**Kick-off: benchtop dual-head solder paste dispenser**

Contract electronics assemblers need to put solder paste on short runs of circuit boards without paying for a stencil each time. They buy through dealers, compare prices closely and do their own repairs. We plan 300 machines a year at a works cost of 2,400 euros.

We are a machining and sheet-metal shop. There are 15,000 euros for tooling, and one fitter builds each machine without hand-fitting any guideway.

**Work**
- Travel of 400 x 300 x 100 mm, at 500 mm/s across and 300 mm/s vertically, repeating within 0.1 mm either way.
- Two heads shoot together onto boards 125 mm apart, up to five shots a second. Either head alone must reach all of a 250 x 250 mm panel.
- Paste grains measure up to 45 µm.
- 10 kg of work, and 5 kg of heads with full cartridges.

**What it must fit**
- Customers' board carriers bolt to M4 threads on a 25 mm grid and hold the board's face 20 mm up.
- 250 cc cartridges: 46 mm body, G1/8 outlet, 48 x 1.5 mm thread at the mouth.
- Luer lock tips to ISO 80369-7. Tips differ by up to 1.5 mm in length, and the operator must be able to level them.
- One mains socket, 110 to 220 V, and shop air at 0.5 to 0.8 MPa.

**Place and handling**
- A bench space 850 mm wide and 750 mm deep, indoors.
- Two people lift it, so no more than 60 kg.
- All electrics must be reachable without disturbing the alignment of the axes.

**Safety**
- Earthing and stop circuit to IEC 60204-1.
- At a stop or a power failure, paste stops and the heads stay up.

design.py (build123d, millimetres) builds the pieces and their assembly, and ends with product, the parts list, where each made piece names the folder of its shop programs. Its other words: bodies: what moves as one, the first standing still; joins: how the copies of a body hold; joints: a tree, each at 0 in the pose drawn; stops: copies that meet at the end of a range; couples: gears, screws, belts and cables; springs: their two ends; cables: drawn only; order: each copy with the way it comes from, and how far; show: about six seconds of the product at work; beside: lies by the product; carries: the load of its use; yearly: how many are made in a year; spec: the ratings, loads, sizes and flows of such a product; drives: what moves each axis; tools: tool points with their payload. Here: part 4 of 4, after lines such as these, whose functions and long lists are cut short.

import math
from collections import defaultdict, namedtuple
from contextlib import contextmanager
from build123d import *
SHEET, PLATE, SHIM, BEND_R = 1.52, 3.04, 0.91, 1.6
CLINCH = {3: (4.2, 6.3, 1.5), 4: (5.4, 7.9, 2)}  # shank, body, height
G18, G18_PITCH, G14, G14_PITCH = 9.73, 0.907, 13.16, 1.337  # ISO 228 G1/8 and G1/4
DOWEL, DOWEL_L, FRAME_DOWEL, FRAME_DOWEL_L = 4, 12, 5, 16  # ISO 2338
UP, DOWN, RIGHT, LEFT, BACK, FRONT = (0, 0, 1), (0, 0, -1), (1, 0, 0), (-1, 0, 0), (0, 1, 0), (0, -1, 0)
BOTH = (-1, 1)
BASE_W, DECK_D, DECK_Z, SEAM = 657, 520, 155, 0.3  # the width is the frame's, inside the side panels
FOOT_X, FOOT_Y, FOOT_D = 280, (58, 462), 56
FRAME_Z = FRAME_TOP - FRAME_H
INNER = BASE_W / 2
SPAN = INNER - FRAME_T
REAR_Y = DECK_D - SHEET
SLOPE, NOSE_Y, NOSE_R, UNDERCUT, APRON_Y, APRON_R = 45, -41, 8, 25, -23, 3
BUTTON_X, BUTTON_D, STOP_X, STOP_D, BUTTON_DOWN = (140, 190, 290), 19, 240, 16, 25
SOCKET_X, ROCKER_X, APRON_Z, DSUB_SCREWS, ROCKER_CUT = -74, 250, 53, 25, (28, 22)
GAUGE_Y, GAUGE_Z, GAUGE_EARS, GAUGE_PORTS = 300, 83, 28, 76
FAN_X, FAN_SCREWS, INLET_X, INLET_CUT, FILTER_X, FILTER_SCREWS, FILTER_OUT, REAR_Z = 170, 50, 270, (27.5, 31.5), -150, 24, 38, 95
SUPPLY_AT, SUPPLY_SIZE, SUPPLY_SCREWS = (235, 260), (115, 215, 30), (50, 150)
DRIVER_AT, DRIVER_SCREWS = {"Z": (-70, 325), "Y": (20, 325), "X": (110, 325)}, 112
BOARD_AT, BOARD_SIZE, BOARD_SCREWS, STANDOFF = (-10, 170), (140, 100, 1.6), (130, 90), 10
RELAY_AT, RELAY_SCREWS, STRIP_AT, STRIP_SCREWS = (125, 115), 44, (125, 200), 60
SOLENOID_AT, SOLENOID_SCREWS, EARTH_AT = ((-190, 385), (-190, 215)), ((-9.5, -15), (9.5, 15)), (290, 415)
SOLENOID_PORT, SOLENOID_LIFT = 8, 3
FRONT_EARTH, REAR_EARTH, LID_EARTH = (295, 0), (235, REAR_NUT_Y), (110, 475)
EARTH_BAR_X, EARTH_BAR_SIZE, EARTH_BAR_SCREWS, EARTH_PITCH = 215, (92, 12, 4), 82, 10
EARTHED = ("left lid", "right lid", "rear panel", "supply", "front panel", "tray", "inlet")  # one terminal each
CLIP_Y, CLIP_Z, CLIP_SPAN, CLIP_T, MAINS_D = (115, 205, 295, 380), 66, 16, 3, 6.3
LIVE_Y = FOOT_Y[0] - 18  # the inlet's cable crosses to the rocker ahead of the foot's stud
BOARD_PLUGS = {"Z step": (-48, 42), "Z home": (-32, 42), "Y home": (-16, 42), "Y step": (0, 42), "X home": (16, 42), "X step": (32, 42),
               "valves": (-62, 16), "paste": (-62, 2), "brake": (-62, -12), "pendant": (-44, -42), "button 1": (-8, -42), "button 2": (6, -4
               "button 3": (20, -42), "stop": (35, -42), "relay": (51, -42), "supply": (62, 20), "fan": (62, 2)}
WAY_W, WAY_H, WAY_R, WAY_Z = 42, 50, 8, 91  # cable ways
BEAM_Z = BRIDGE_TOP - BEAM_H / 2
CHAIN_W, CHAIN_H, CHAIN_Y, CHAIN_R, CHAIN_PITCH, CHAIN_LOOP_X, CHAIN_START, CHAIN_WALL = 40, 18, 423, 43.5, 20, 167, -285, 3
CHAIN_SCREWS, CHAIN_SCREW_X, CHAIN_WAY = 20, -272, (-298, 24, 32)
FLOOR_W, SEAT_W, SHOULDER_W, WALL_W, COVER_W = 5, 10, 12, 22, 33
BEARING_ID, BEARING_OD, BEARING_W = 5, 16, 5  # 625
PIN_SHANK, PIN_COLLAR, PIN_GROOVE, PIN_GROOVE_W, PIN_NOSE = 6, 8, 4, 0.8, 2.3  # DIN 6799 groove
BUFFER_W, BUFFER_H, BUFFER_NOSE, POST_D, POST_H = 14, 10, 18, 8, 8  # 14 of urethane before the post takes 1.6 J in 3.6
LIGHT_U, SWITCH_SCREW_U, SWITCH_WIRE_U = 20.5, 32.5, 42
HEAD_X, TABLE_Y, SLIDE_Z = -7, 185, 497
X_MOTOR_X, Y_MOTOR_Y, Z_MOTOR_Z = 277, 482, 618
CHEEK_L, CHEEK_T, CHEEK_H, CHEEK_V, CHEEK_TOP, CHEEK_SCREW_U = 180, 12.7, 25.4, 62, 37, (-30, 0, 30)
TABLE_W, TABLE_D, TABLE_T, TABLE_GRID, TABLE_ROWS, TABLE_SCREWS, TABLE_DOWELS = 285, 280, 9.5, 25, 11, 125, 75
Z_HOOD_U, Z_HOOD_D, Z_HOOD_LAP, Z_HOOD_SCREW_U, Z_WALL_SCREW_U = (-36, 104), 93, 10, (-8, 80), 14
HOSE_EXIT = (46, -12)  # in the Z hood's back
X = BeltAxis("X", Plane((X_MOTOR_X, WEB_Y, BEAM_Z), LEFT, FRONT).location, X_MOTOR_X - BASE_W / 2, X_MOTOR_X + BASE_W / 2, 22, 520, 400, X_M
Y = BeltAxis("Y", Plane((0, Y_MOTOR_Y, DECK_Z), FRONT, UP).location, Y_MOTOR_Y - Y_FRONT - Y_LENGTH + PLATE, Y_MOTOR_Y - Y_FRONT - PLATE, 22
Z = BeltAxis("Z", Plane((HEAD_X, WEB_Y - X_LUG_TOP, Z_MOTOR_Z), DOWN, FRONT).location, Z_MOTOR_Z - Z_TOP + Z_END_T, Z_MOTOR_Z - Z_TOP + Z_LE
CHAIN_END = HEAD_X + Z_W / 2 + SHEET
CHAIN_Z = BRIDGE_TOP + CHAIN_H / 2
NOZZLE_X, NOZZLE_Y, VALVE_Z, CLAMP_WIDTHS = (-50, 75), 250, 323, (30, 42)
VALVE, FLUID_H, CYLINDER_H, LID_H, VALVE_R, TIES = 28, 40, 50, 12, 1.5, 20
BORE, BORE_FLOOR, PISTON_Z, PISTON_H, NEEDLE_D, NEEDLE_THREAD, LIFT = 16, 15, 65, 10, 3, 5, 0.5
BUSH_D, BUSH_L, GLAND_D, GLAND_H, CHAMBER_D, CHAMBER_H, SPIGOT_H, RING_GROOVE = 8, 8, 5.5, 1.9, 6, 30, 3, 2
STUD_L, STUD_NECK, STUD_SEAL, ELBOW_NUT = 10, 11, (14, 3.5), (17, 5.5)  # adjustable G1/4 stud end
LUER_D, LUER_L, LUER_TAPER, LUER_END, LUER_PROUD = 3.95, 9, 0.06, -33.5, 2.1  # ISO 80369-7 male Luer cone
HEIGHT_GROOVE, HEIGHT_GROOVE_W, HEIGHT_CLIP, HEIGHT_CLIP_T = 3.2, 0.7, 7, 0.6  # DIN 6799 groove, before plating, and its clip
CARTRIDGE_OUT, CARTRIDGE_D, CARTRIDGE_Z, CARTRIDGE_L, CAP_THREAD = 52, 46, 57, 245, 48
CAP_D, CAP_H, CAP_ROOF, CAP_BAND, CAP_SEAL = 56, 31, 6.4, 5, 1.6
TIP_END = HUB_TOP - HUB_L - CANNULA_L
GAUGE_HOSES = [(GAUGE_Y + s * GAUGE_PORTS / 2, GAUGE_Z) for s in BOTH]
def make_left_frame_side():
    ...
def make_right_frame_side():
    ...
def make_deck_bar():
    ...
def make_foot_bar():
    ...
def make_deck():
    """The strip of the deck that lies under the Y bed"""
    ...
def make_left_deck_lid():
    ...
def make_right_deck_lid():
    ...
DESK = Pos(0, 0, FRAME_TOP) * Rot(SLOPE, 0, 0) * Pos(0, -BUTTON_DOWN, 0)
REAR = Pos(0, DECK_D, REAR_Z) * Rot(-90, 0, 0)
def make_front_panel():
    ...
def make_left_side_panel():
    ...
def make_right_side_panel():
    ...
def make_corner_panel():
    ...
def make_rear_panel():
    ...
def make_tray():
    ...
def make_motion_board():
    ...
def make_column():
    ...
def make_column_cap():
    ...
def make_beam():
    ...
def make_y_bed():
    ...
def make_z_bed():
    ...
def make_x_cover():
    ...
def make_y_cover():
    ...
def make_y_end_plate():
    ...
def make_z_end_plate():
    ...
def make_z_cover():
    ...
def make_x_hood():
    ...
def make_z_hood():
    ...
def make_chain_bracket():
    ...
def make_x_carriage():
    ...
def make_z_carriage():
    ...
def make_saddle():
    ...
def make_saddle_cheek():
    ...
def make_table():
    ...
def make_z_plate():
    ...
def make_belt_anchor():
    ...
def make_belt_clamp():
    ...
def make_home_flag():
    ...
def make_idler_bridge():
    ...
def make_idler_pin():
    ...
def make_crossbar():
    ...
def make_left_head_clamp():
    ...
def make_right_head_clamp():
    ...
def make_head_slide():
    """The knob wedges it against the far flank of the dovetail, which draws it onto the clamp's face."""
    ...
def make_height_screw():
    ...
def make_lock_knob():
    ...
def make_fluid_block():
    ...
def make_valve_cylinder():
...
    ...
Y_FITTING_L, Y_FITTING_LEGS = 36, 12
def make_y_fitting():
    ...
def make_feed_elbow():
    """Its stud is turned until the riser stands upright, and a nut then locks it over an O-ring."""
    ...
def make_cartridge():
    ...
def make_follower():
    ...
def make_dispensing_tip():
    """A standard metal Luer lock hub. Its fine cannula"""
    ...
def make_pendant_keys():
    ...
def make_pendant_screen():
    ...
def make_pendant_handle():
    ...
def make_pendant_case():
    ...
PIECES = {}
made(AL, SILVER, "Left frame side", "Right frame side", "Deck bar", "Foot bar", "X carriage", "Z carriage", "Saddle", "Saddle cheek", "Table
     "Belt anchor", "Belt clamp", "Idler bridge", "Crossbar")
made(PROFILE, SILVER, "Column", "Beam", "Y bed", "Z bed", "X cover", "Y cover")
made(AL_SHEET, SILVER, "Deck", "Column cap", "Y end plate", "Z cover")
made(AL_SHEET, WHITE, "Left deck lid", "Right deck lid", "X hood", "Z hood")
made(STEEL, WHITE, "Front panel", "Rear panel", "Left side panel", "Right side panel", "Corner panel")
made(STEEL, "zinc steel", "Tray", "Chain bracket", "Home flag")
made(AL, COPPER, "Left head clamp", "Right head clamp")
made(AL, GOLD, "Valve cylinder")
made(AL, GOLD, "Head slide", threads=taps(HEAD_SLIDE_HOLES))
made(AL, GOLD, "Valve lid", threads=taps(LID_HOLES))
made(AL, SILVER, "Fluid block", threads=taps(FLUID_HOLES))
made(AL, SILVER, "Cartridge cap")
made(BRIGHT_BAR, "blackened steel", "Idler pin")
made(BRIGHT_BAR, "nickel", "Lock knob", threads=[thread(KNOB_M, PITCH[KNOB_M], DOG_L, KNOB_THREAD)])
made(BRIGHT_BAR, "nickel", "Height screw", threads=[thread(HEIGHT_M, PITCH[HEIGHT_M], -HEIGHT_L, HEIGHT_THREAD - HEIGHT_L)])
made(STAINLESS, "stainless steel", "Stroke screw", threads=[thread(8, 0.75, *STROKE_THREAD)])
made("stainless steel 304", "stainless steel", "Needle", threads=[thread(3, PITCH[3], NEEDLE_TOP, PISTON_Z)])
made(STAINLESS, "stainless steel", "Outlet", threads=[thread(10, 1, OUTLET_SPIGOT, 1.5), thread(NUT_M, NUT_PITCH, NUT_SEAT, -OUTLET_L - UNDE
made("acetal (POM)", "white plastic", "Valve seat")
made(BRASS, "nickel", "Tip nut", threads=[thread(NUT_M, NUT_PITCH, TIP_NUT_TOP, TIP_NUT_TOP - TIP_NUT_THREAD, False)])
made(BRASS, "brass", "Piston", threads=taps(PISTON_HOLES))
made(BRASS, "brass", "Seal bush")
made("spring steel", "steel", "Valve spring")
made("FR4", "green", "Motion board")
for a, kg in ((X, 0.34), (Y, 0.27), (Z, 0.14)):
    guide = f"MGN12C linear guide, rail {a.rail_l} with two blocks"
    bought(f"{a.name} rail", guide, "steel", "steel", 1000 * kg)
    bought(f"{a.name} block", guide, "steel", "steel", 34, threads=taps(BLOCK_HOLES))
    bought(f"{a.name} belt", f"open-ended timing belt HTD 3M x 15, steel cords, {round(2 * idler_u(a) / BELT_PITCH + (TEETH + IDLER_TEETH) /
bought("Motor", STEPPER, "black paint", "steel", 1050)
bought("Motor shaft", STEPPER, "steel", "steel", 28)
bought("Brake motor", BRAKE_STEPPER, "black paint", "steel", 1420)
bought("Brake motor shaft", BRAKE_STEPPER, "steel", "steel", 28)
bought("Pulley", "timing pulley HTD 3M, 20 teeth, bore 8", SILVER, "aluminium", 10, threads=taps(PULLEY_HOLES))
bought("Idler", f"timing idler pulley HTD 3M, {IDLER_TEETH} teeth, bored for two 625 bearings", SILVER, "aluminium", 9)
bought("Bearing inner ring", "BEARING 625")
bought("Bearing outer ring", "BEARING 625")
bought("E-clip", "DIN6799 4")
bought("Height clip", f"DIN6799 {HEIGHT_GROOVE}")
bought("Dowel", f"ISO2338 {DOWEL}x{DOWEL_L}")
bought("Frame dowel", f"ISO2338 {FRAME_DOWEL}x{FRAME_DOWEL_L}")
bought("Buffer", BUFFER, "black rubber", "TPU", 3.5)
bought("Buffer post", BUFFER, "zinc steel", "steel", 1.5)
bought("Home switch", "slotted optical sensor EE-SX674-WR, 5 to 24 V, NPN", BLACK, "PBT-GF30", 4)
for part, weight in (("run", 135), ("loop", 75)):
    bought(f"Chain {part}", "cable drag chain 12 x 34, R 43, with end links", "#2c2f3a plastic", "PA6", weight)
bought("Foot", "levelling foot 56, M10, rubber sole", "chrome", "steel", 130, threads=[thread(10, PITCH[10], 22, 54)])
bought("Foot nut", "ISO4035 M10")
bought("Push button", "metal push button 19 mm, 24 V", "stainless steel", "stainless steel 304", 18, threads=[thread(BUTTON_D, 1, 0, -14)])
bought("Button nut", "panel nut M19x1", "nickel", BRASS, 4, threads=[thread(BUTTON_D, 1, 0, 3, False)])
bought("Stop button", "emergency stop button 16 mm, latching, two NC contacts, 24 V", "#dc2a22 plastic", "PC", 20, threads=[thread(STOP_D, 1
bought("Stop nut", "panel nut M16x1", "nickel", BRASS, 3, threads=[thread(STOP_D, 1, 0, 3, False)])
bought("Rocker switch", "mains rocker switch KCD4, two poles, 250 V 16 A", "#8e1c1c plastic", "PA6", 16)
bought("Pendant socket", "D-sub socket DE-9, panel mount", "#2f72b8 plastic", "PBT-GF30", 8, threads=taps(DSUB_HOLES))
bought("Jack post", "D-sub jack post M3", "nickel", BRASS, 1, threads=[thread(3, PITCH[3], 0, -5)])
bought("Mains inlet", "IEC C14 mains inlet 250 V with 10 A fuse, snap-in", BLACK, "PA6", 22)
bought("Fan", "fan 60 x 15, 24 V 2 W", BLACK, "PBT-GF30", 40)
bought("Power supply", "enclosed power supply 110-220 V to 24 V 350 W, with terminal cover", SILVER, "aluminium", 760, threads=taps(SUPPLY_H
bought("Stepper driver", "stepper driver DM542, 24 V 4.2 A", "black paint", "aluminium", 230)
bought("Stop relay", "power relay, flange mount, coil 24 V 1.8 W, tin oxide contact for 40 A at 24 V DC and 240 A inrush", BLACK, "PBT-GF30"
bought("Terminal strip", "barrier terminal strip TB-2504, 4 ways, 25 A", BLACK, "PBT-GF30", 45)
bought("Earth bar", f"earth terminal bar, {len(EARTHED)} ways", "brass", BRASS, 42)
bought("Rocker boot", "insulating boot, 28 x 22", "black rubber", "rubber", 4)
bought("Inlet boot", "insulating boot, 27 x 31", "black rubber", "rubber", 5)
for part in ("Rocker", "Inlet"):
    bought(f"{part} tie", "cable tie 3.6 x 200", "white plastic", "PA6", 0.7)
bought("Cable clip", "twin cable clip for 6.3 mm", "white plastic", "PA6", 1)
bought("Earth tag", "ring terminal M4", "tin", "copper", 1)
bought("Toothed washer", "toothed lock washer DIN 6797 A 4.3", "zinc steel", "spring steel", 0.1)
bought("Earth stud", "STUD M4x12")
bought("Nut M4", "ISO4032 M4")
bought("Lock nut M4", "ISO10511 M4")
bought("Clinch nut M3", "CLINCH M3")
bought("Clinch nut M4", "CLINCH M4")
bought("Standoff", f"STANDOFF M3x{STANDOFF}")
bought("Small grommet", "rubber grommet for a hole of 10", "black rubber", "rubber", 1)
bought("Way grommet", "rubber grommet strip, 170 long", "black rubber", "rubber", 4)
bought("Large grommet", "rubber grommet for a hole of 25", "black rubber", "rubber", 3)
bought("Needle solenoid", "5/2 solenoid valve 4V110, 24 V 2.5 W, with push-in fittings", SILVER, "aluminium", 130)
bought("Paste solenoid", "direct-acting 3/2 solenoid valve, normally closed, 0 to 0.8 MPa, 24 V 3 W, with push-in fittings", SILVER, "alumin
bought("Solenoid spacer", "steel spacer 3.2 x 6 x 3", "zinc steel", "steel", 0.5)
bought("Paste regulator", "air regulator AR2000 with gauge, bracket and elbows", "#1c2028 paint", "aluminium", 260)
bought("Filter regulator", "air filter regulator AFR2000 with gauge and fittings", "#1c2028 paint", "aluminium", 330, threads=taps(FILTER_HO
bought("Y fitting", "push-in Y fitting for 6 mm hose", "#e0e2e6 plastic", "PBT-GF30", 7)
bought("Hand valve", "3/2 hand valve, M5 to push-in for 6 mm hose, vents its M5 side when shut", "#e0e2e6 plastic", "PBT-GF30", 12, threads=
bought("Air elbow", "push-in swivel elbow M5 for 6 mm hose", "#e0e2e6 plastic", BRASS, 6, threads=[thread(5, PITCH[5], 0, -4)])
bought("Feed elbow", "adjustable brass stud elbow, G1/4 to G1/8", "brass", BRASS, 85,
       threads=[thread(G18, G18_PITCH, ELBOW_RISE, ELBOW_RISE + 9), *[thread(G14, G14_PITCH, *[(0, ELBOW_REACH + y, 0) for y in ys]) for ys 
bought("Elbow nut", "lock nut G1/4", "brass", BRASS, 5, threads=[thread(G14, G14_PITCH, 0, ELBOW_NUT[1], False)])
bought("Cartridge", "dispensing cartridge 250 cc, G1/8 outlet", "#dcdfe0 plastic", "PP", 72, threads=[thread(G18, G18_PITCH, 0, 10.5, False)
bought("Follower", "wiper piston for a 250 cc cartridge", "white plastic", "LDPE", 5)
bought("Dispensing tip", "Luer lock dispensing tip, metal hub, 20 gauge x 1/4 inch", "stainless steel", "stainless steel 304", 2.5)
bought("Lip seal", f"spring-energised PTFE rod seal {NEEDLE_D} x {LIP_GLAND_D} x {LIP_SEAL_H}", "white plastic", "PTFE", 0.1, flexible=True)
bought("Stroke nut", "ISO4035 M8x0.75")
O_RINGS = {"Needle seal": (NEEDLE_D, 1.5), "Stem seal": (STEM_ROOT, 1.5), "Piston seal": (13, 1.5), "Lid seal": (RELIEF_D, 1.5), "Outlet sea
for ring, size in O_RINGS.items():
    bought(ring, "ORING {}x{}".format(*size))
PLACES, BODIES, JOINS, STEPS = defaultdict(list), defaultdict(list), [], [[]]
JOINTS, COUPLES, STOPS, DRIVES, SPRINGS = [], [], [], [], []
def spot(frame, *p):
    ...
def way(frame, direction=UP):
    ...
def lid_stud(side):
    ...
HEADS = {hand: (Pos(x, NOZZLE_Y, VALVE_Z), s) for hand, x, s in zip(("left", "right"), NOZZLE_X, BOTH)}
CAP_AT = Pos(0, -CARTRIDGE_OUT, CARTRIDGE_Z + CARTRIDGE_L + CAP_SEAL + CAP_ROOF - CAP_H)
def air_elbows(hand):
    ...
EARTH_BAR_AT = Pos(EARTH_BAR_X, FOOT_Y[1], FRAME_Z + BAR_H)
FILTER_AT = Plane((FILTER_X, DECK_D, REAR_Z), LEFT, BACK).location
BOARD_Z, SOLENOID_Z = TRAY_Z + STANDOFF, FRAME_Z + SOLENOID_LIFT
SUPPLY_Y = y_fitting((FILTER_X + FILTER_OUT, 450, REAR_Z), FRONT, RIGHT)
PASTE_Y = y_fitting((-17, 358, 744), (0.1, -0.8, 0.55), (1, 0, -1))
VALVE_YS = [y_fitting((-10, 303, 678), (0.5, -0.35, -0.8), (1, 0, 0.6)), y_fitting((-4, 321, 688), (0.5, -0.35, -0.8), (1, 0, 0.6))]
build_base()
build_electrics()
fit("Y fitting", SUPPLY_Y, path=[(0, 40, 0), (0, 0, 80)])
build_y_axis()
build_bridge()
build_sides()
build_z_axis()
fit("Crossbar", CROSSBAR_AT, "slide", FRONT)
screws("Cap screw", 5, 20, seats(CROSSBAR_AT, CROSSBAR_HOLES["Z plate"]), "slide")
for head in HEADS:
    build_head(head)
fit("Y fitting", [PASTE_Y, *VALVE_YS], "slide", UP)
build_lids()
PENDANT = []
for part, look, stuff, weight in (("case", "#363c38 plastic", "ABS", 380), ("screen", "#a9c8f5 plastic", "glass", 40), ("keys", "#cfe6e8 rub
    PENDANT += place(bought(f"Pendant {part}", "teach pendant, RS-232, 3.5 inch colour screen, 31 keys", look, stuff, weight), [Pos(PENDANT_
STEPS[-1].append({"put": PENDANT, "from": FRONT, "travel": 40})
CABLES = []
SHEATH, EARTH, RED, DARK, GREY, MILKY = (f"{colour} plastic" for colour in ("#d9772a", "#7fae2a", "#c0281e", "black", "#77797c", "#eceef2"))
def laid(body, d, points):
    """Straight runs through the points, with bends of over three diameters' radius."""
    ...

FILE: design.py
def arched(start, points, end):
    """A hose that stands free through (body, x, y, z), between two held ends."""
    line = [Vector(*start[1]), *[Vector(*p[1:]) for p in points], Vector(*end[1])]
    return [start, *[[p[0], p[1:], [round(c, 4) for c in ((c - b).normalized() + (b - a).normalized()).normalized()]] for p, a, b, c in zip(points, line, line[1:], line[2:])], end]


def port(frame, at=(0, 0, 0), direction=UP, body="slide"):
    return [body, spot(frame, *at), way(frame, direction)]


def cable(d, finish, through):
    CABLES.append({"d": d, "finish": finish, "through": through})


def wire(d, finish, *points):
    cable(d, finish, laid("frame", d, points))


def onto(p, height):
    return [(p[0], p[1], height), p]


def jumper(d, finish, a, b, height):
    wire(d, finish, *onto(a, height)[::-1], *onto(b, height))


def twin(a, b, height):
    """Feed and return of a coil, side by side."""
    for colour, s in zip((RED, DARK), BOTH):
        jumper(1.6, colour, *[(p[0] + 1.25 * s, *p[1:]) for p in (a, b)], height)


def plug(name, pin=0):
    return BOARD_AT[0] + BOARD_PLUGS[name][0] + 1.25 * pin, BOARD_AT[1] + BOARD_PLUGS[name][1], BOARD_Z + BOARD_SIZE[2]


def driver(axis, terminal):
    return DRIVER_AT[axis][0] + 30, DRIVER_AT[axis][1] + {"step": -24, "0 V": 10, "24 V": 15, "motor": 34}[terminal], FRAME_Z + 22


def supply(terminal):
    x, z = {"mains": (42, SUPPLY_SIZE[2] + 1), "PE": (20, 18), "board 0 V": (10, 18), "drive 0 V": (0, 18), "24 V": (-25, 18)}[terminal]
    return SUPPLY_AT[0] + x, SUPPLY_AT[1] + SUPPLY_SIZE[1] / 2 - 8, FRAME_Z + z


def earth(terminal):
    return spot(EARTH_BAR_AT, EARTH_PITCH * (EARTHED.index(terminal) - len(EARTHED) // 2), 0, EARTH_BAR_SIZE[2] + 3)


def strip(rail, lug):
    """Each way has two screws, and each screw takes two lugs."""
    return STRIP_AT[0] + (-11, -5, 5, 11)[lug], STRIP_AT[1] + 12 * (("24 V", "board 0 V", "switched", "drive 0 V").index(rail) - 1.5), FRAME_Z + 12


def relay(i, j):
    return RELAY_AT[0] + 8 * i, RELAY_AT[1] + 10 * j, FRAME_Z + 30


def to_carriage(d, y, in_base, in_hood):
    """From the base up the left column, along the beam and round the chain into the Z hood."""
    shaft, rise, low, high, top = -BASE_W / 2 - 19, CHAIN_WAY[0] - 5, WAY_Z - 6, BEAM_Z - 7, CHAIN_Z + 2 * CHAIN_R
    return [*laid("frame", d, [*in_base, (shaft, y, low), (shaft, y, high), (rise, y, high), (rise, y, CHAIN_Z), (CHAIN_LOOP_X - X.travel / 2 - CHAIN_PITCH, y, CHAIN_Z)]),
            ["carriage", (CHAIN_LOOP_X, y, CHAIN_Z), RIGHT], ["carriage", (CHAIN_LOOP_X + CHAIN_R, y, CHAIN_Z + CHAIN_R), UP], *laid("carriage", d, [(CHAIN_LOOP_X, y, top), (CHAIN_END - 6, y, top), *in_hood])]


INLET_Y, ROCKER_Y, AIR_Z, TAG_Z, LOW = DECK_D - 24, APRON_Y + 24, SOLENOID_Z + 9, FRAME_Z + 1.3, WAY_Z - 6
MAINS_X, (LIVE_Z, SWITCHED_Z) = SPAN - MAINS_D / 2, (CLIP_Z + s * CLIP_SPAN / 2 for s in BOTH)
out_x, in_x = (ROCKER_X + x for x, _, _ in ROCKER_LEADS)
live, inlet_earth = (spot(REAR, INLET_X + x, y, INLET_Y - DECK_D) for x, y, _ in INLET_LEADS)
wire(MAINS_D, SHEATH, live, (INLET_X, 465, live[2]), (MAINS_X, 400, LIVE_Z), (MAINS_X, LIVE_Y, LIVE_Z), (in_x, LIVE_Y, LIVE_Z), (in_x, ROCKER_Y, LIVE_Z))
wire(MAINS_D, SHEATH, (out_x, ROCKER_Y, LIVE_Z), (out_x, 35, LIVE_Z), (MAINS_X, 95, SWITCHED_Z), (MAINS_X, 312, SWITCHED_Z), *onto(supply("mains"), 92))
wire(2.5, EARTH, inlet_earth, (INLET_X, FOOT_Y[1], inlet_earth[2]), *onto(earth("inlet"), inlet_earth[2]))
for name, end in (("supply", supply("PE")), ("tray", (EARTH_AT[0] - 15, EARTH_AT[1], TAG_Z)), ("rear panel", (REAR_EARTH[0] - 15, REAR_EARTH[1], TAG_Z + SHEET))):
    jumper(2.5, EARTH, earth(name), end, 68)
wire(2.5, EARTH, *onto(earth("front panel"), 74)[::-1], (264, 380, 74), (264, 120, 74), *onto((FRONT_EARTH[0] - 15, FRONT_EARTH[1], TAG_Z), 76))
for name, s, loop in (("left lid", -1, [(60, 436, 70), (-60, 436, 62), (-170, 480, 62)]), ("right lid", 1, [(150, 488, 66), (50, 488, 62)])):  # slack, so that a lid can be drawn off
    wire(2.5, EARTH, *onto(earth(name), 70)[::-1], *loop, *onto(spot(lid_stud(s), -15, 0, PLATE + 1.3), 120))
jumper(3, RED, supply("24 V"), strip("24 V", 3), 84)
jumper(3, DARK, supply("drive 0 V"), strip("drive 0 V", 3), 72)
jumper(2.5, DARK, supply("board 0 V"), strip("board 0 V", 3), 79)
jumper(3, RED, strip("24 V", 1), relay(-1, 1), 74)
jumper(3, RED, relay(1, 1), strip("switched", 3), 90)
for k, name in enumerate("ZYX"):
    jumper(2.5, RED, strip("switched", k), driver(name, "24 V"), 84)
    jumper(2.5, DARK, strip("drive 0 V", k), driver(name, "0 V"), 79)
    jumper(3, GREY, plug(f"{name} step"), driver(name, "step"), 72)
for colour, rail, s in ((RED, "24 V", -1), (DARK, "board 0 V", 1)):
    jumper(2, colour, strip(rail, 0), plug("supply", s), 66 - 2 * s)
    x, z = FAN_X - 29.3, REAR_Z + 12 - s
    wire(1.6, colour, (x, REAR_Y - 15, z), (x, 470, z), (165, 440, 116 - s), (165, 240, 116 - s), *onto(plug("fan", s), 116 - s))
twin(plug("relay", -1), relay(-1, -1), 74)
jumper(1.6, RED, plug("relay", 2), relay(1, 0.6), 82)
for k, (x, depth, name) in enumerate([*[(x, 30, f"button {n + 1}") for n, x in enumerate(BUTTON_X)], (STOP_X, 34, "stop")]):
    _, y, z = spot(DESK, x, 0, -48 - 6 * k)
    wire(4 if name == "stop" else 3, GREY, spot(DESK, x, 0, -depth), (x, y, z), (x, 60, z), (plug(name)[0], 60, z), *onto(plug(name), z))
wire(4, GREY, (SOCKET_X, APRON_Y + SHEET + 10, APRON_Z), (SOCKET_X, 10, APRON_Z), (SOCKET_X, 36, 68), *onto(plug("pendant"), 68))
for name, (x, y) in zip(("valves", "paste"), SOLENOID_AT):
    twin(plug(name), (x, y - 58, SOLENOID_Z + 20), 70)
y_plug, x_plug = spot(Y.frame, 4 - PLUG_U, 0, 7 - MOTOR_L), spot(X.frame, PLUG_U, 0, 12 - MOTOR_L)
wire(5, DARK, y_plug, (0, 415, y_plug[2]), *onto(driver("Y", "motor"), y_plug[2]))
wire(5, DARK, x_plug, (x_plug[0], 424, BEAM_Z), (351, 424, BEAM_Z), (351, 424, 106), (200, 424, 106), *onto(driver("X", "motor"), 106))
y_eye, x_eye, z_eye = (spot(a.frame, SWITCH_WIRE_U, 0, FLOOR_W) for a in (Y, X, Z))
jumper(3, GREY, y_eye, plug("Y home"), 118)
wire(3, GREY, x_eye, (x_eye[0], 416, BEAM_Z), (x_eye[0], 416, 404), (308, 416, 404), (322, 416, 428), (343, 416, 428), (343, 416, 111), (305, 416, 111), (280, 416, 123), (120, 416, 123), *onto(plug("X home"), 123))
cable(3, GREY, to_carriage(3, 410, [*onto(plug("Z home"), 116)[::-1], (plug("Z home")[0], 410, 116), (-220, 410, 116), (-290, 410, LOW)], [(14, 410, z_eye[2]), (HEAD_X, 410, z_eye[2]), z_eye]))
for d, y, plug_y, start, z in ((5, 432.5, 432.5, driver("Z", "motor"), 108), (2.5, 436.5, 446, plug("brake"), 122)):
    cable(d, DARK, to_carriage(d, y, [*onto(start, z)[::-1], (start[0], y, z), (-220, y, z), (-290, y, LOW)], [(20, y, 583), *onto((HEAD_X + PLUG_U, plug_y, Z_MOTOR_Z - 8), 583)]))

(VX, VY), (PX, PY) = SOLENOID_AT
LEGS = [(s * Y_FITTING_LEGS / 2, 0, Y_FITTING_L) for s in BOTH]
to_valves, to_paste = (spot(SUPPLY_Y, *leg) for leg in LEGS)
gauge_x, gauge_out, gauge_in = -INNER - SHEET - 10, GAUGE_HOSES[0][0], GAUGE_HOSES[1][0]
wire(HOSE, MILKY, spot(FILTER_AT, -FILTER_OUT, 0, 10), spot(SUPPLY_Y, 0, 0, 0))
wire(HOSE, MILKY, to_valves, *onto((to_valves[0], VY, AIR_Z), REAR_Z), (VX + 30, VY, AIR_Z))
wire(HOSE, MILKY, to_paste, (to_paste[0], gauge_in, REAR_Z), (-250, gauge_in, REAR_Z), (-290, gauge_in, GAUGE_Z), (gauge_x, gauge_in, GAUGE_Z))
wire(HOSE, MILKY, (gauge_x, gauge_out, GAUGE_Z), (-125, gauge_out, GAUGE_Z), *onto((-125, PY, AIR_Z), GAUGE_Z), (PX + 30, PY, AIR_Z))
EXIT_X, EXIT_Y, EXIT_Z = spot(Z.frame, *HOSE_EXIT, -Z_HOOD_D - 3)
for y, (i, j), in_base, arch, fitting in (
        (415, (-4, -2.5), [(PX - 30, PY + SOLENOID_PORT, AIR_Z), (-275, PY + SOLENOID_PORT, AIR_Z), (-275, 360, AIR_Z), (-275, 415, LOW)], [(-30, 490, 610), (-34, 445, 680)], PASTE_Y),
        (421, (0, 4.5), [(VX - 30, VY + SOLENOID_PORT, AIR_Z), (-255, VY + SOLENOID_PORT, AIR_Z), (-255, 421, LOW)], [(-42, 526, 618), (-33, 474, 674), (-22, 365, 700)], VALVE_YS[0]),
        (427, (4, -2.5), [(VX - 30, VY - SOLENOID_PORT, AIR_Z), (-243, VY - SOLENOID_PORT, AIR_Z), (-243, 427, LOW)], [(-49, 533, 618), (-35, 482, 680), (-20, 375, 707)], VALVE_YS[1])):
    x, z = EXIT_X + i, EXIT_Z + j
    line = to_carriage(HOSE, y, in_base, [(12, y, z), (x, y, z), (x, EXIT_Y, z)])
    cable(HOSE, MILKY, line[:-1] + arched(line[-1], [("carriage", *p) for p in arch], port(fitting)))
for (hand, (f, s)), leg, arch in zip(HEADS.items(), LEGS, ([(-18, 275, 770), (-39, 215, 720)], [(19, 280, 762), (58, 222, 728)])):
    cable(HOSE, MILKY, arched(port(PASTE_Y, leg), [("slide", *p) for p in arch], port(f * CAP_AT, (0, 0, CAP_H + HAND_VALVE_L), DOWN, f"{hand} head")))
    for k, (fitting, elbow) in enumerate(zip(VALVE_YS, air_elbows(hand))):
        drop = [(21 + 4 * s + 4 * k, 283 + 12 * k, 605), (27 + 3.5 * s + 3 * k, 272 + 10 * k, 530), (17 + (12 + 5 * k) * s, 240 + 5 * k, 455 + 12 * k)]
        cable(HOSE, MILKY, arched(port(fitting, leg), [("slide", *p) for p in drop], port(elbow, (0, ELBOW_L, ELBOW_OUT), FRONT, f"{hand} head")))

VALVE_SPRING = {"wire": 1.2, "outer": 12, "active_coils": 4, "free_length": 18, "fitted_length": FLUID_H + CYLINDER_H - SPIGOT_H - PISTON_Z - PISTON_H}


def make_valve_spring():
    return make_ring(VALVE_SPRING["outer"] - 2 * VALVE_SPRING["wire"], VALVE_SPRING["outer"], VALVE_SPRING["fitted_length"])


def dot(x, y, seconds):
    """One shot of paste from both heads."""
    return [{"move": {"x": x, "y": y}, "seconds": seconds}, {"move": {"z": -70}, "seconds": 0.4}, {"move": {"left valve": LIFT, "right valve": LIFT}, "seconds": 0.1},
            {"move": {"left valve": 0, "right valve": 0}, "seconds": 0.1}, {"move": {"z": -50}, "seconds": 0.2}]


def copies(piece, shape):
    return [at * shape for at in PLACES[piece]]


if __name__ == "__main__":
    assembly = Compound(children=[
        *copies("Left frame side", make_left_frame_side()),  # Left frame side
        *copies("Deck bar", make_deck_bar()),  # Deck bar
        *copies("Foot bar", make_foot_bar()),  # Foot bar
        *copies("Right frame side", make_right_frame_side()),  # Right frame side
        *copies("Frame dowel", make_pin(FRAME_DOWEL, FRAME_DOWEL_L)),  # Frame dowel
        *copies("Earth bar", make_earth_bar()),  # Earth bar
        *copies("Cable clip", make_cable_clip()),  # Cable clip
        *copies("Front panel", make_front_panel()),  # Front panel
        *copies("Push button", make_push_button()),  # Push button
        *copies("Button nut", make_nut(BUTTON_D, 22, 3)),  # Button nut
        *copies("Stop button", make_stop_button()),  # Stop button
        *copies("Stop nut", make_nut(STOP_D, 19, 3)),  # Stop nut
        *copies("Rocker switch", make_rocker_switch()),  # Rocker switch
        *copies("Rocker boot", make_boot(ROCKER_CUT, *ROCKER_LEADS)),  # Rocker boot
        *copies("Rocker tie", make_boot_tie(ROCKER_CUT)),  # Rocker tie
        *copies("Pendant socket", make_pendant_socket()),  # Pendant socket
        *copies("Jack post", make_jack_post()),  # Jack post
        *copies("Deck", make_deck()),  # Deck
        *copies("Left deck lid", make_left_deck_lid()),  # Left deck lid
        *copies("Right deck lid", make_right_deck_lid()),  # Right deck lid
        *copies("Left side panel", make_left_side_panel()),  # Left side panel
        *copies("Right side panel", make_right_side_panel()),  # Right side panel
        *copies("Corner panel", make_corner_panel()),  # Corner panel
        *copies("Y bed", make_y_bed()),  # Y bed
        *copies("Y rail", make_rail(Y.rail_l)),  # Y rail
        *copies("Y block", make_guide_block()),  # Y block
        *copies("Motor", make_motor()),  # Motor
        *copies("Motor shaft", make_motor_shaft()),  # Motor shaft
        *copies("Pulley", make_pulley()),  # Pulley
        *copies("Buffer post", make_ring(5.3, POST_D, POST_H)),  # Buffer post
        *copies("Buffer", make_buffer()),  # Buffer
        *copies("Home switch", make_home_switch()),  # Home switch
        *copies("Idler bridge", make_idler_bridge()),  # Idler bridge
        *copies("Idler pin", make_idler_pin()),  # Idler pin
        *copies("Bearing inner ring", make_ring(BEARING_ID, 8.5, BEARING_W)),  # Bearing inner ring
        *copies("Bearing outer ring", make_ring(8.6, BEARING_OD, BEARING_W)),  # Bearing outer ring
        *copies("E-clip", make_e_clip(PIN_GROOVE, 9, 0.7)),  # E-clip
        *copies("Idler", make_idler()),  # Idler
        *copies("Y belt", make_belt(Y)),  # Y belt
        *copies("Belt anchor", make_belt_anchor()),  # Belt anchor
        *copies("Belt clamp", make_belt_clamp()),  # Belt clamp
        *copies("Saddle", make_saddle()),  # Saddle
        *copies("Home flag", make_home_flag()),  # Home flag
        *copies("Y cover", make_y_cover()),  # Y cover
        *copies("Y end plate", make_y_end_plate()),  # Y end plate
        *copies("Saddle cheek", make_saddle_cheek()),  # Saddle cheek
        *copies("Dowel", make_pin(DOWEL, DOWEL_L)),  # Dowel
        *copies("Table", make_table()),  # Table
        *copies("Column", make_column()),  # Column
        *copies("Way grommet", make_way_grommet()),  # Way grommet
        *copies("Beam", make_beam()),  # Beam
        *copies("X rail", make_rail(X.rail_l)),  # X rail
        *copies("X block", make_guide_block()),  # X block
        *copies("X belt", make_belt(X)),  # X belt
        *copies("X carriage", make_x_carriage()),  # X carriage
        *copies("Column cap", make_column_cap()),  # Column cap
        *copies("X hood", make_x_hood()),  # X hood
        *copies("X cover", make_x_cover()),  # X cover
        *copies("Z bed", make_z_bed()),  # Z bed
        *copies("Z rail", make_rail(Z.rail_l)),  # Z rail
        *copies("Z block", make_guide_block()),  # Z block
        *copies("Brake motor", make_brake_motor()),  # Brake motor
        *copies("Brake motor shaft", make_motor_shaft()),  # Brake motor shaft
        *copies("Z belt", make_belt(Z)),  # Z belt
        *copies("Z carriage", make_z_carriage()),  # Z carriage
        *copies("Z end plate", make_z_end_plate()),  # Z end plate
        *copies("Z cover", make_z_cover()),  # Z cover
        *copies("Z plate", make_z_plate()),  # Z plate
        *copies("Z hood", make_z_hood()),  # Z hood
        *copies("Clinch nut M3", make_clinch_nut(3)),  # Clinch nut M3
        *copies("Large grommet", make_grommet(20, 25)),  # Large grommet
        *copies("Chain bracket", make_chain_bracket()),  # Chain bracket
        *copies("Chain run", make_chain_run()),  # Chain run
        *copies("Chain loop", make_chain_loop()),  # Chain loop
        *copies("Crossbar", make_crossbar()),  # Crossbar
        *copies("Left head clamp", make_left_head_clamp()),  # Left head clamp
        *copies("Fluid block", make_fluid_block()),  # Fluid block
        *copies("Outlet seal", make_o_ring(*O_RINGS["Outlet seal"])),  # Outlet seal
        *copies("Outlet", make_outlet()),  # Outlet
        *copies("Valve seat", make_valve_seat()),  # Valve seat
        *copies("Lip seal", make_lip_seal()),  # Lip seal
        *copies("Needle seal", make_o_ring(*O_RINGS["Needle seal"])),  # Needle seal
        *copies("Seal bush", make_seal_bush()),  # Seal bush
        *copies("Valve cylinder", make_valve_cylinder()),  # Valve cylinder
        *copies("Piston", make_piston()),  # Piston
        *copies("Piston seal", make_o_ring(*O_RINGS["Piston seal"])),  # Piston seal
        *copies("Needle", make_needle()),  # Needle
        *copies("Valve spring", make_valve_spring()),  # Valve spring
        *copies("Lid seal", make_o_ring(*O_RINGS["Lid seal"])),  # Lid seal
        *copies("Valve lid", make_valve_lid()),  # Valve lid
        *copies("Stroke screw", make_stroke_screw()),  # Stroke screw
        *copies("Stem seal", make_o_ring(*O_RINGS["Stem seal"])),  # Stem seal
        *copies("Stroke nut", make_nut(8, 13, 4)),  # Stroke nut
        *copies("Head slide", make_head_slide()),  # Head slide
        *copies("Height screw", make_height_screw()),  # Height screw
        *copies("Height clip", make_e_clip(HEIGHT_GROOVE, HEIGHT_CLIP, HEIGHT_CLIP_T)),  # Height clip
        *copies("Air elbow", make_air_elbow()),  # Air elbow
        *copies("Feed elbow", make_feed_elbow()),  # Feed elbow
        *copies("Elbow nut", make_nut(G14, *ELBOW_NUT)),  # Elbow nut
        *copies("Elbow seal", make_o_ring(*O_RINGS["Elbow seal"])),  # Elbow seal
        *copies("Lock knob", make_lock_knob()),  # Lock knob
        *copies("Dispensing tip", make_dispensing_tip()),  # Dispensing tip
        *copies("Tip nut", make_tip_nut()),  # Tip nut
        *copies("Cartridge", make_cartridge()),  # Cartridge
        *copies("Follower", make_follower()),  # Follower
        *copies("Cap seal", make_o_ring(*O_RINGS["Cap seal"])),  # Cap seal
        *copies("Cartridge cap", make_cartridge_cap()),  # Cartridge cap
        *copies("Hand valve", make_hand_valve()),  # Hand valve
        *copies("Right head clamp", make_right_head_clamp()),  # Right head clamp
        *copies("Y fitting", make_y_fitting()),  # Y fitting
        *copies("Paste regulator", make_paste_regulator()),  # Paste regulator
        *copies("Rear panel", make_rear_panel()),  # Rear panel
        *copies("Clinch nut M4", make_clinch_nut(4)),  # Clinch nut M4
        *copies("Small grommet", make_grommet(6.5, 10)),  # Small grommet
        *copies("Mains inlet", make_mains_inlet()),  # Mains inlet
        *copies("Inlet boot", make_boot(INLET_CUT, *INLET_LEADS)),  # Inlet boot
        *copies("Inlet tie", make_boot_tie(INLET_CUT)),  # Inlet tie
        *copies("Fan", make_fan()),  # Fan
        *copies("Lock nut M4", make_lock_nut()),  # Lock nut M4
        *copies("Nut M4", make_nut(4, 7, 3.2)),  # Nut M4
        *copies("Filter regulator", make_filter_regulator()),  # Filter regulator
        *copies("Tray", make_tray()),  # Tray
        *copies("Standoff", make_ring(3, CLINCH[3][0], STANDOFF)),  # Standoff
        *copies("Earth stud", make_pin(4, 12)),  # Earth stud
        *copies("Toothed washer", make_toothed_washer()),  # Toothed washer
        *copies("Earth tag", make_earth_tag()),  # Earth tag
        *copies("Power supply", make_power_supply()),  # Power supply
        *copies("Stepper driver", make_stepper_driver()),  # Stepper driver
        *copies("Stop relay", make_relay()),  # Stop relay
        *copies("Terminal strip", make_terminal_strip()),  # Terminal strip
        *copies("Solenoid spacer", make_ring(3.2, 6, SOLENOID_LIFT)),  # Solenoid spacer
        *copies("Needle solenoid", make_needle_solenoid()),  # Needle solenoid
        *copies("Paste solenoid", make_paste_solenoid()),  # Paste solenoid
        *copies("Motion board", make_motion_board()),  # Motion board
        *copies("Foot", make_foot()),  # Foot
        *copies("Foot nut", make_nut(10, 16, 5)),  # Foot nut
        *copies("Pendant case", make_pendant_case()),  # Pendant case
        *copies("Pendant screen", make_pendant_screen()),  # Pendant screen
        *copies("Pendant keys", make_pendant_keys()),  # Pendant keys
        *copies("Pendant handle", make_pendant_handle()),  # Pendant handle
        *copies("Button screw M3x6", make_button_screw(3, 6)),  # Button screw M3x6
        *copies("Button screw M3x8", make_button_screw(3, 8)),  # Button screw M3x8
        *copies("Button screw M3x10", make_button_screw(3, 10)),  # Button screw M3x10
        *copies("Button screw M3x12", make_button_screw(3, 12)),  # Button screw M3x12
        *copies("Button screw M3x16", make_button_screw(3, 16)),  # Button screw M3x16
        *copies("Button screw M4x6", make_button_screw(4, 6)),  # Button screw M4x6
        *copies("Button screw M4x10", make_button_screw(4, 10)),  # Button screw M4x10
        *copies("Button screw M4x25", make_button_screw(4, 25)),  # Button screw M4x25
        *copies("Button screw M4x30", make_button_screw(4, 30)),  # Button screw M4x30
        *copies("Button screw M5x12", make_button_screw(5, 12)),  # Button screw M5x12
        *copies("Button screw M5x20", make_button_screw(5, 20)),  # Button screw M5x20
        *copies("Cap screw M2x4", make_cap_screw(2, 4)),  # Cap screw M2x4
        *copies("Cap screw M3x8", make_cap_screw(3, 8)),  # Cap screw M3x8
        *copies("Cap screw M3x10", make_cap_screw(3, 10)),  # Cap screw M3x10
        *copies("Cap screw M3x25", make_cap_screw(3, 25)),  # Cap screw M3x25
        *copies("Cap screw M3x30", make_cap_screw(3, 30)),  # Cap screw M3x30
        *copies("Cap screw M3x60", make_cap_screw(3, 60)),  # Cap screw M3x60
        *copies("Cap screw M4x12", make_cap_screw(4, 12)),  # Cap screw M4x12
        *copies("Cap screw M4x16", make_cap_screw(4, 16)),  # Cap screw M4x16
        *copies("Cap screw M5x12", make_cap_screw(5, 12)),  # Cap screw M5x12
        *copies("Cap screw M5x20", make_cap_screw(5, 20)),  # Cap screw M5x20
        *copies("Cap screw M6x16", make_cap_screw(6, 16)),  # Cap screw M6x16
        *copies("Cap screw M6x20", make_cap_screw(6, 20)),  # Cap screw M6x20
        *copies("Flat screw M3x8", make_flat_screw(3, 8)),  # Flat screw M3x8
        *copies("Flat screw M3x10", make_flat_screw(3, 10)),  # Flat screw M3x10
        *copies("Set screw M4x4", make_set_screw(4, 4)),  # Set screw M4x4
        *copies("Set screw M4x16", make_set_screw(4, 16)),  # Set screw M4x16
    ])

product = {
    "name": "Dual-head solder paste dispensing robot",
    "yearly": 300,

    "pieces": PIECES,
    "bodies": BODIES,
    "joins": JOINS,
    "joints": JOINTS,
    "stops": STOPS,
    "couples": COUPLES,
    "springs": SPRINGS,
    "drives": DRIVES,
    "tools": [{"on": "Table-1", "at": [0, TABLE_Y, DECK_Z + CHEEK_TOP + TABLE_T], "payload_kg": 10},
              {"on": "Crossbar-1", "at": [sum(NOZZLE_X) / 2, NOZZLE_Y, VALVE_Z + TIP_END], "payload_kg": 5}],
    # Mains, 220 V, 3.5 A or 110 V, 7 A: inlet with 10 A fuse, two-pole rocker, power supply, by two sheathed cables of 2 x 1 mm2 that are clipped to the right frame side; all their ends are covered.
    # Earth: from the inlet to the earth bar on the bare frame, and from a terminal each to the supply, tray, both end panels and both deck lids.
    # 24 V, 14.6 A: supply to the terminal strip (red, black); from there to the stop relay's contact and to the motion board, whose 2 A fuse also guards fan and coils.
    # 24 V switched, 9 A: relay to the strip; each stepper driver (4.2 A peak) has its own feed and return from the strip.
    # 5 V, 0.5 A and 3.3 V: made on the motion board, for step and enable inputs (four cores each), home switches, pendant and logic.
    # Motors, 3 A: four-core cables from their drivers; Y inside the base, X up the right column, Z up the left column and through the chain.
    # Home switches: three-core cables to the board, beside their motors' cables. Buttons: two cores each. Pendant socket: four cores.
    # Stop button, four cores: one contact feeds both solenoids (0.1 A each) and the relay, the other the Z brake (0.2 A, two cores through the chain) and the drivers' enable.
    # At a stop the brake closes in 0.02 s while the motors still hold; the drivers are disabled after 0.14 s and the relay opens after 0.2 s, each without the processor.
    # The processor reads both contacts and the switched rail, and starts again only if all three dropped and the start button is pressed.
    # Air: the filter regulator gives 0.4 to 0.5 MPa. Without current, the needle solenoid feeds port B, the cylinders' upper ports, and holds both valves shut;
    # port A lifts the needles. The paste regulator (to 0.4 MPa) feeds the cartridge caps through port A of the paste solenoid, which vents them without current.
    # The hand valve on each cap shuts off its air and vents the cartridge, for work with the other head alone.
    "cables": CABLES,
    "order": STEPS[0],
    "show": [{"move": {"x": -195, "y": -80, "z": 25}, "seconds": 0.8}, *dot(0, 170, 1), *dot(-40, 80, 0.5), *dot(-80, 0, 0.5), {"move": {"x": 0, "y": 0, "z": 0}, "seconds": 0.8}],
    "carries": [{"on": ["Table-1"], "newtons": 100}, {"on": ["Crossbar-1"], "newtons": 50}],
    "beside": PENDANT,
    "spec": {"grams": 50000,
             "volts": 220, "watts": 350,
             "flows": [{"of": "solder paste", "bar": 4, "in": spot(f, 0, -CARTRIDGE_OUT, CARTRIDGE_Z - 5), "out": spot(f, 0, 0, LUER_END + 2),
                        "open": {f"{hand} valve": LIFT}, "shut": {f"{hand} valve": 0}} for hand, (f, _) in HEADS.items()]},
}
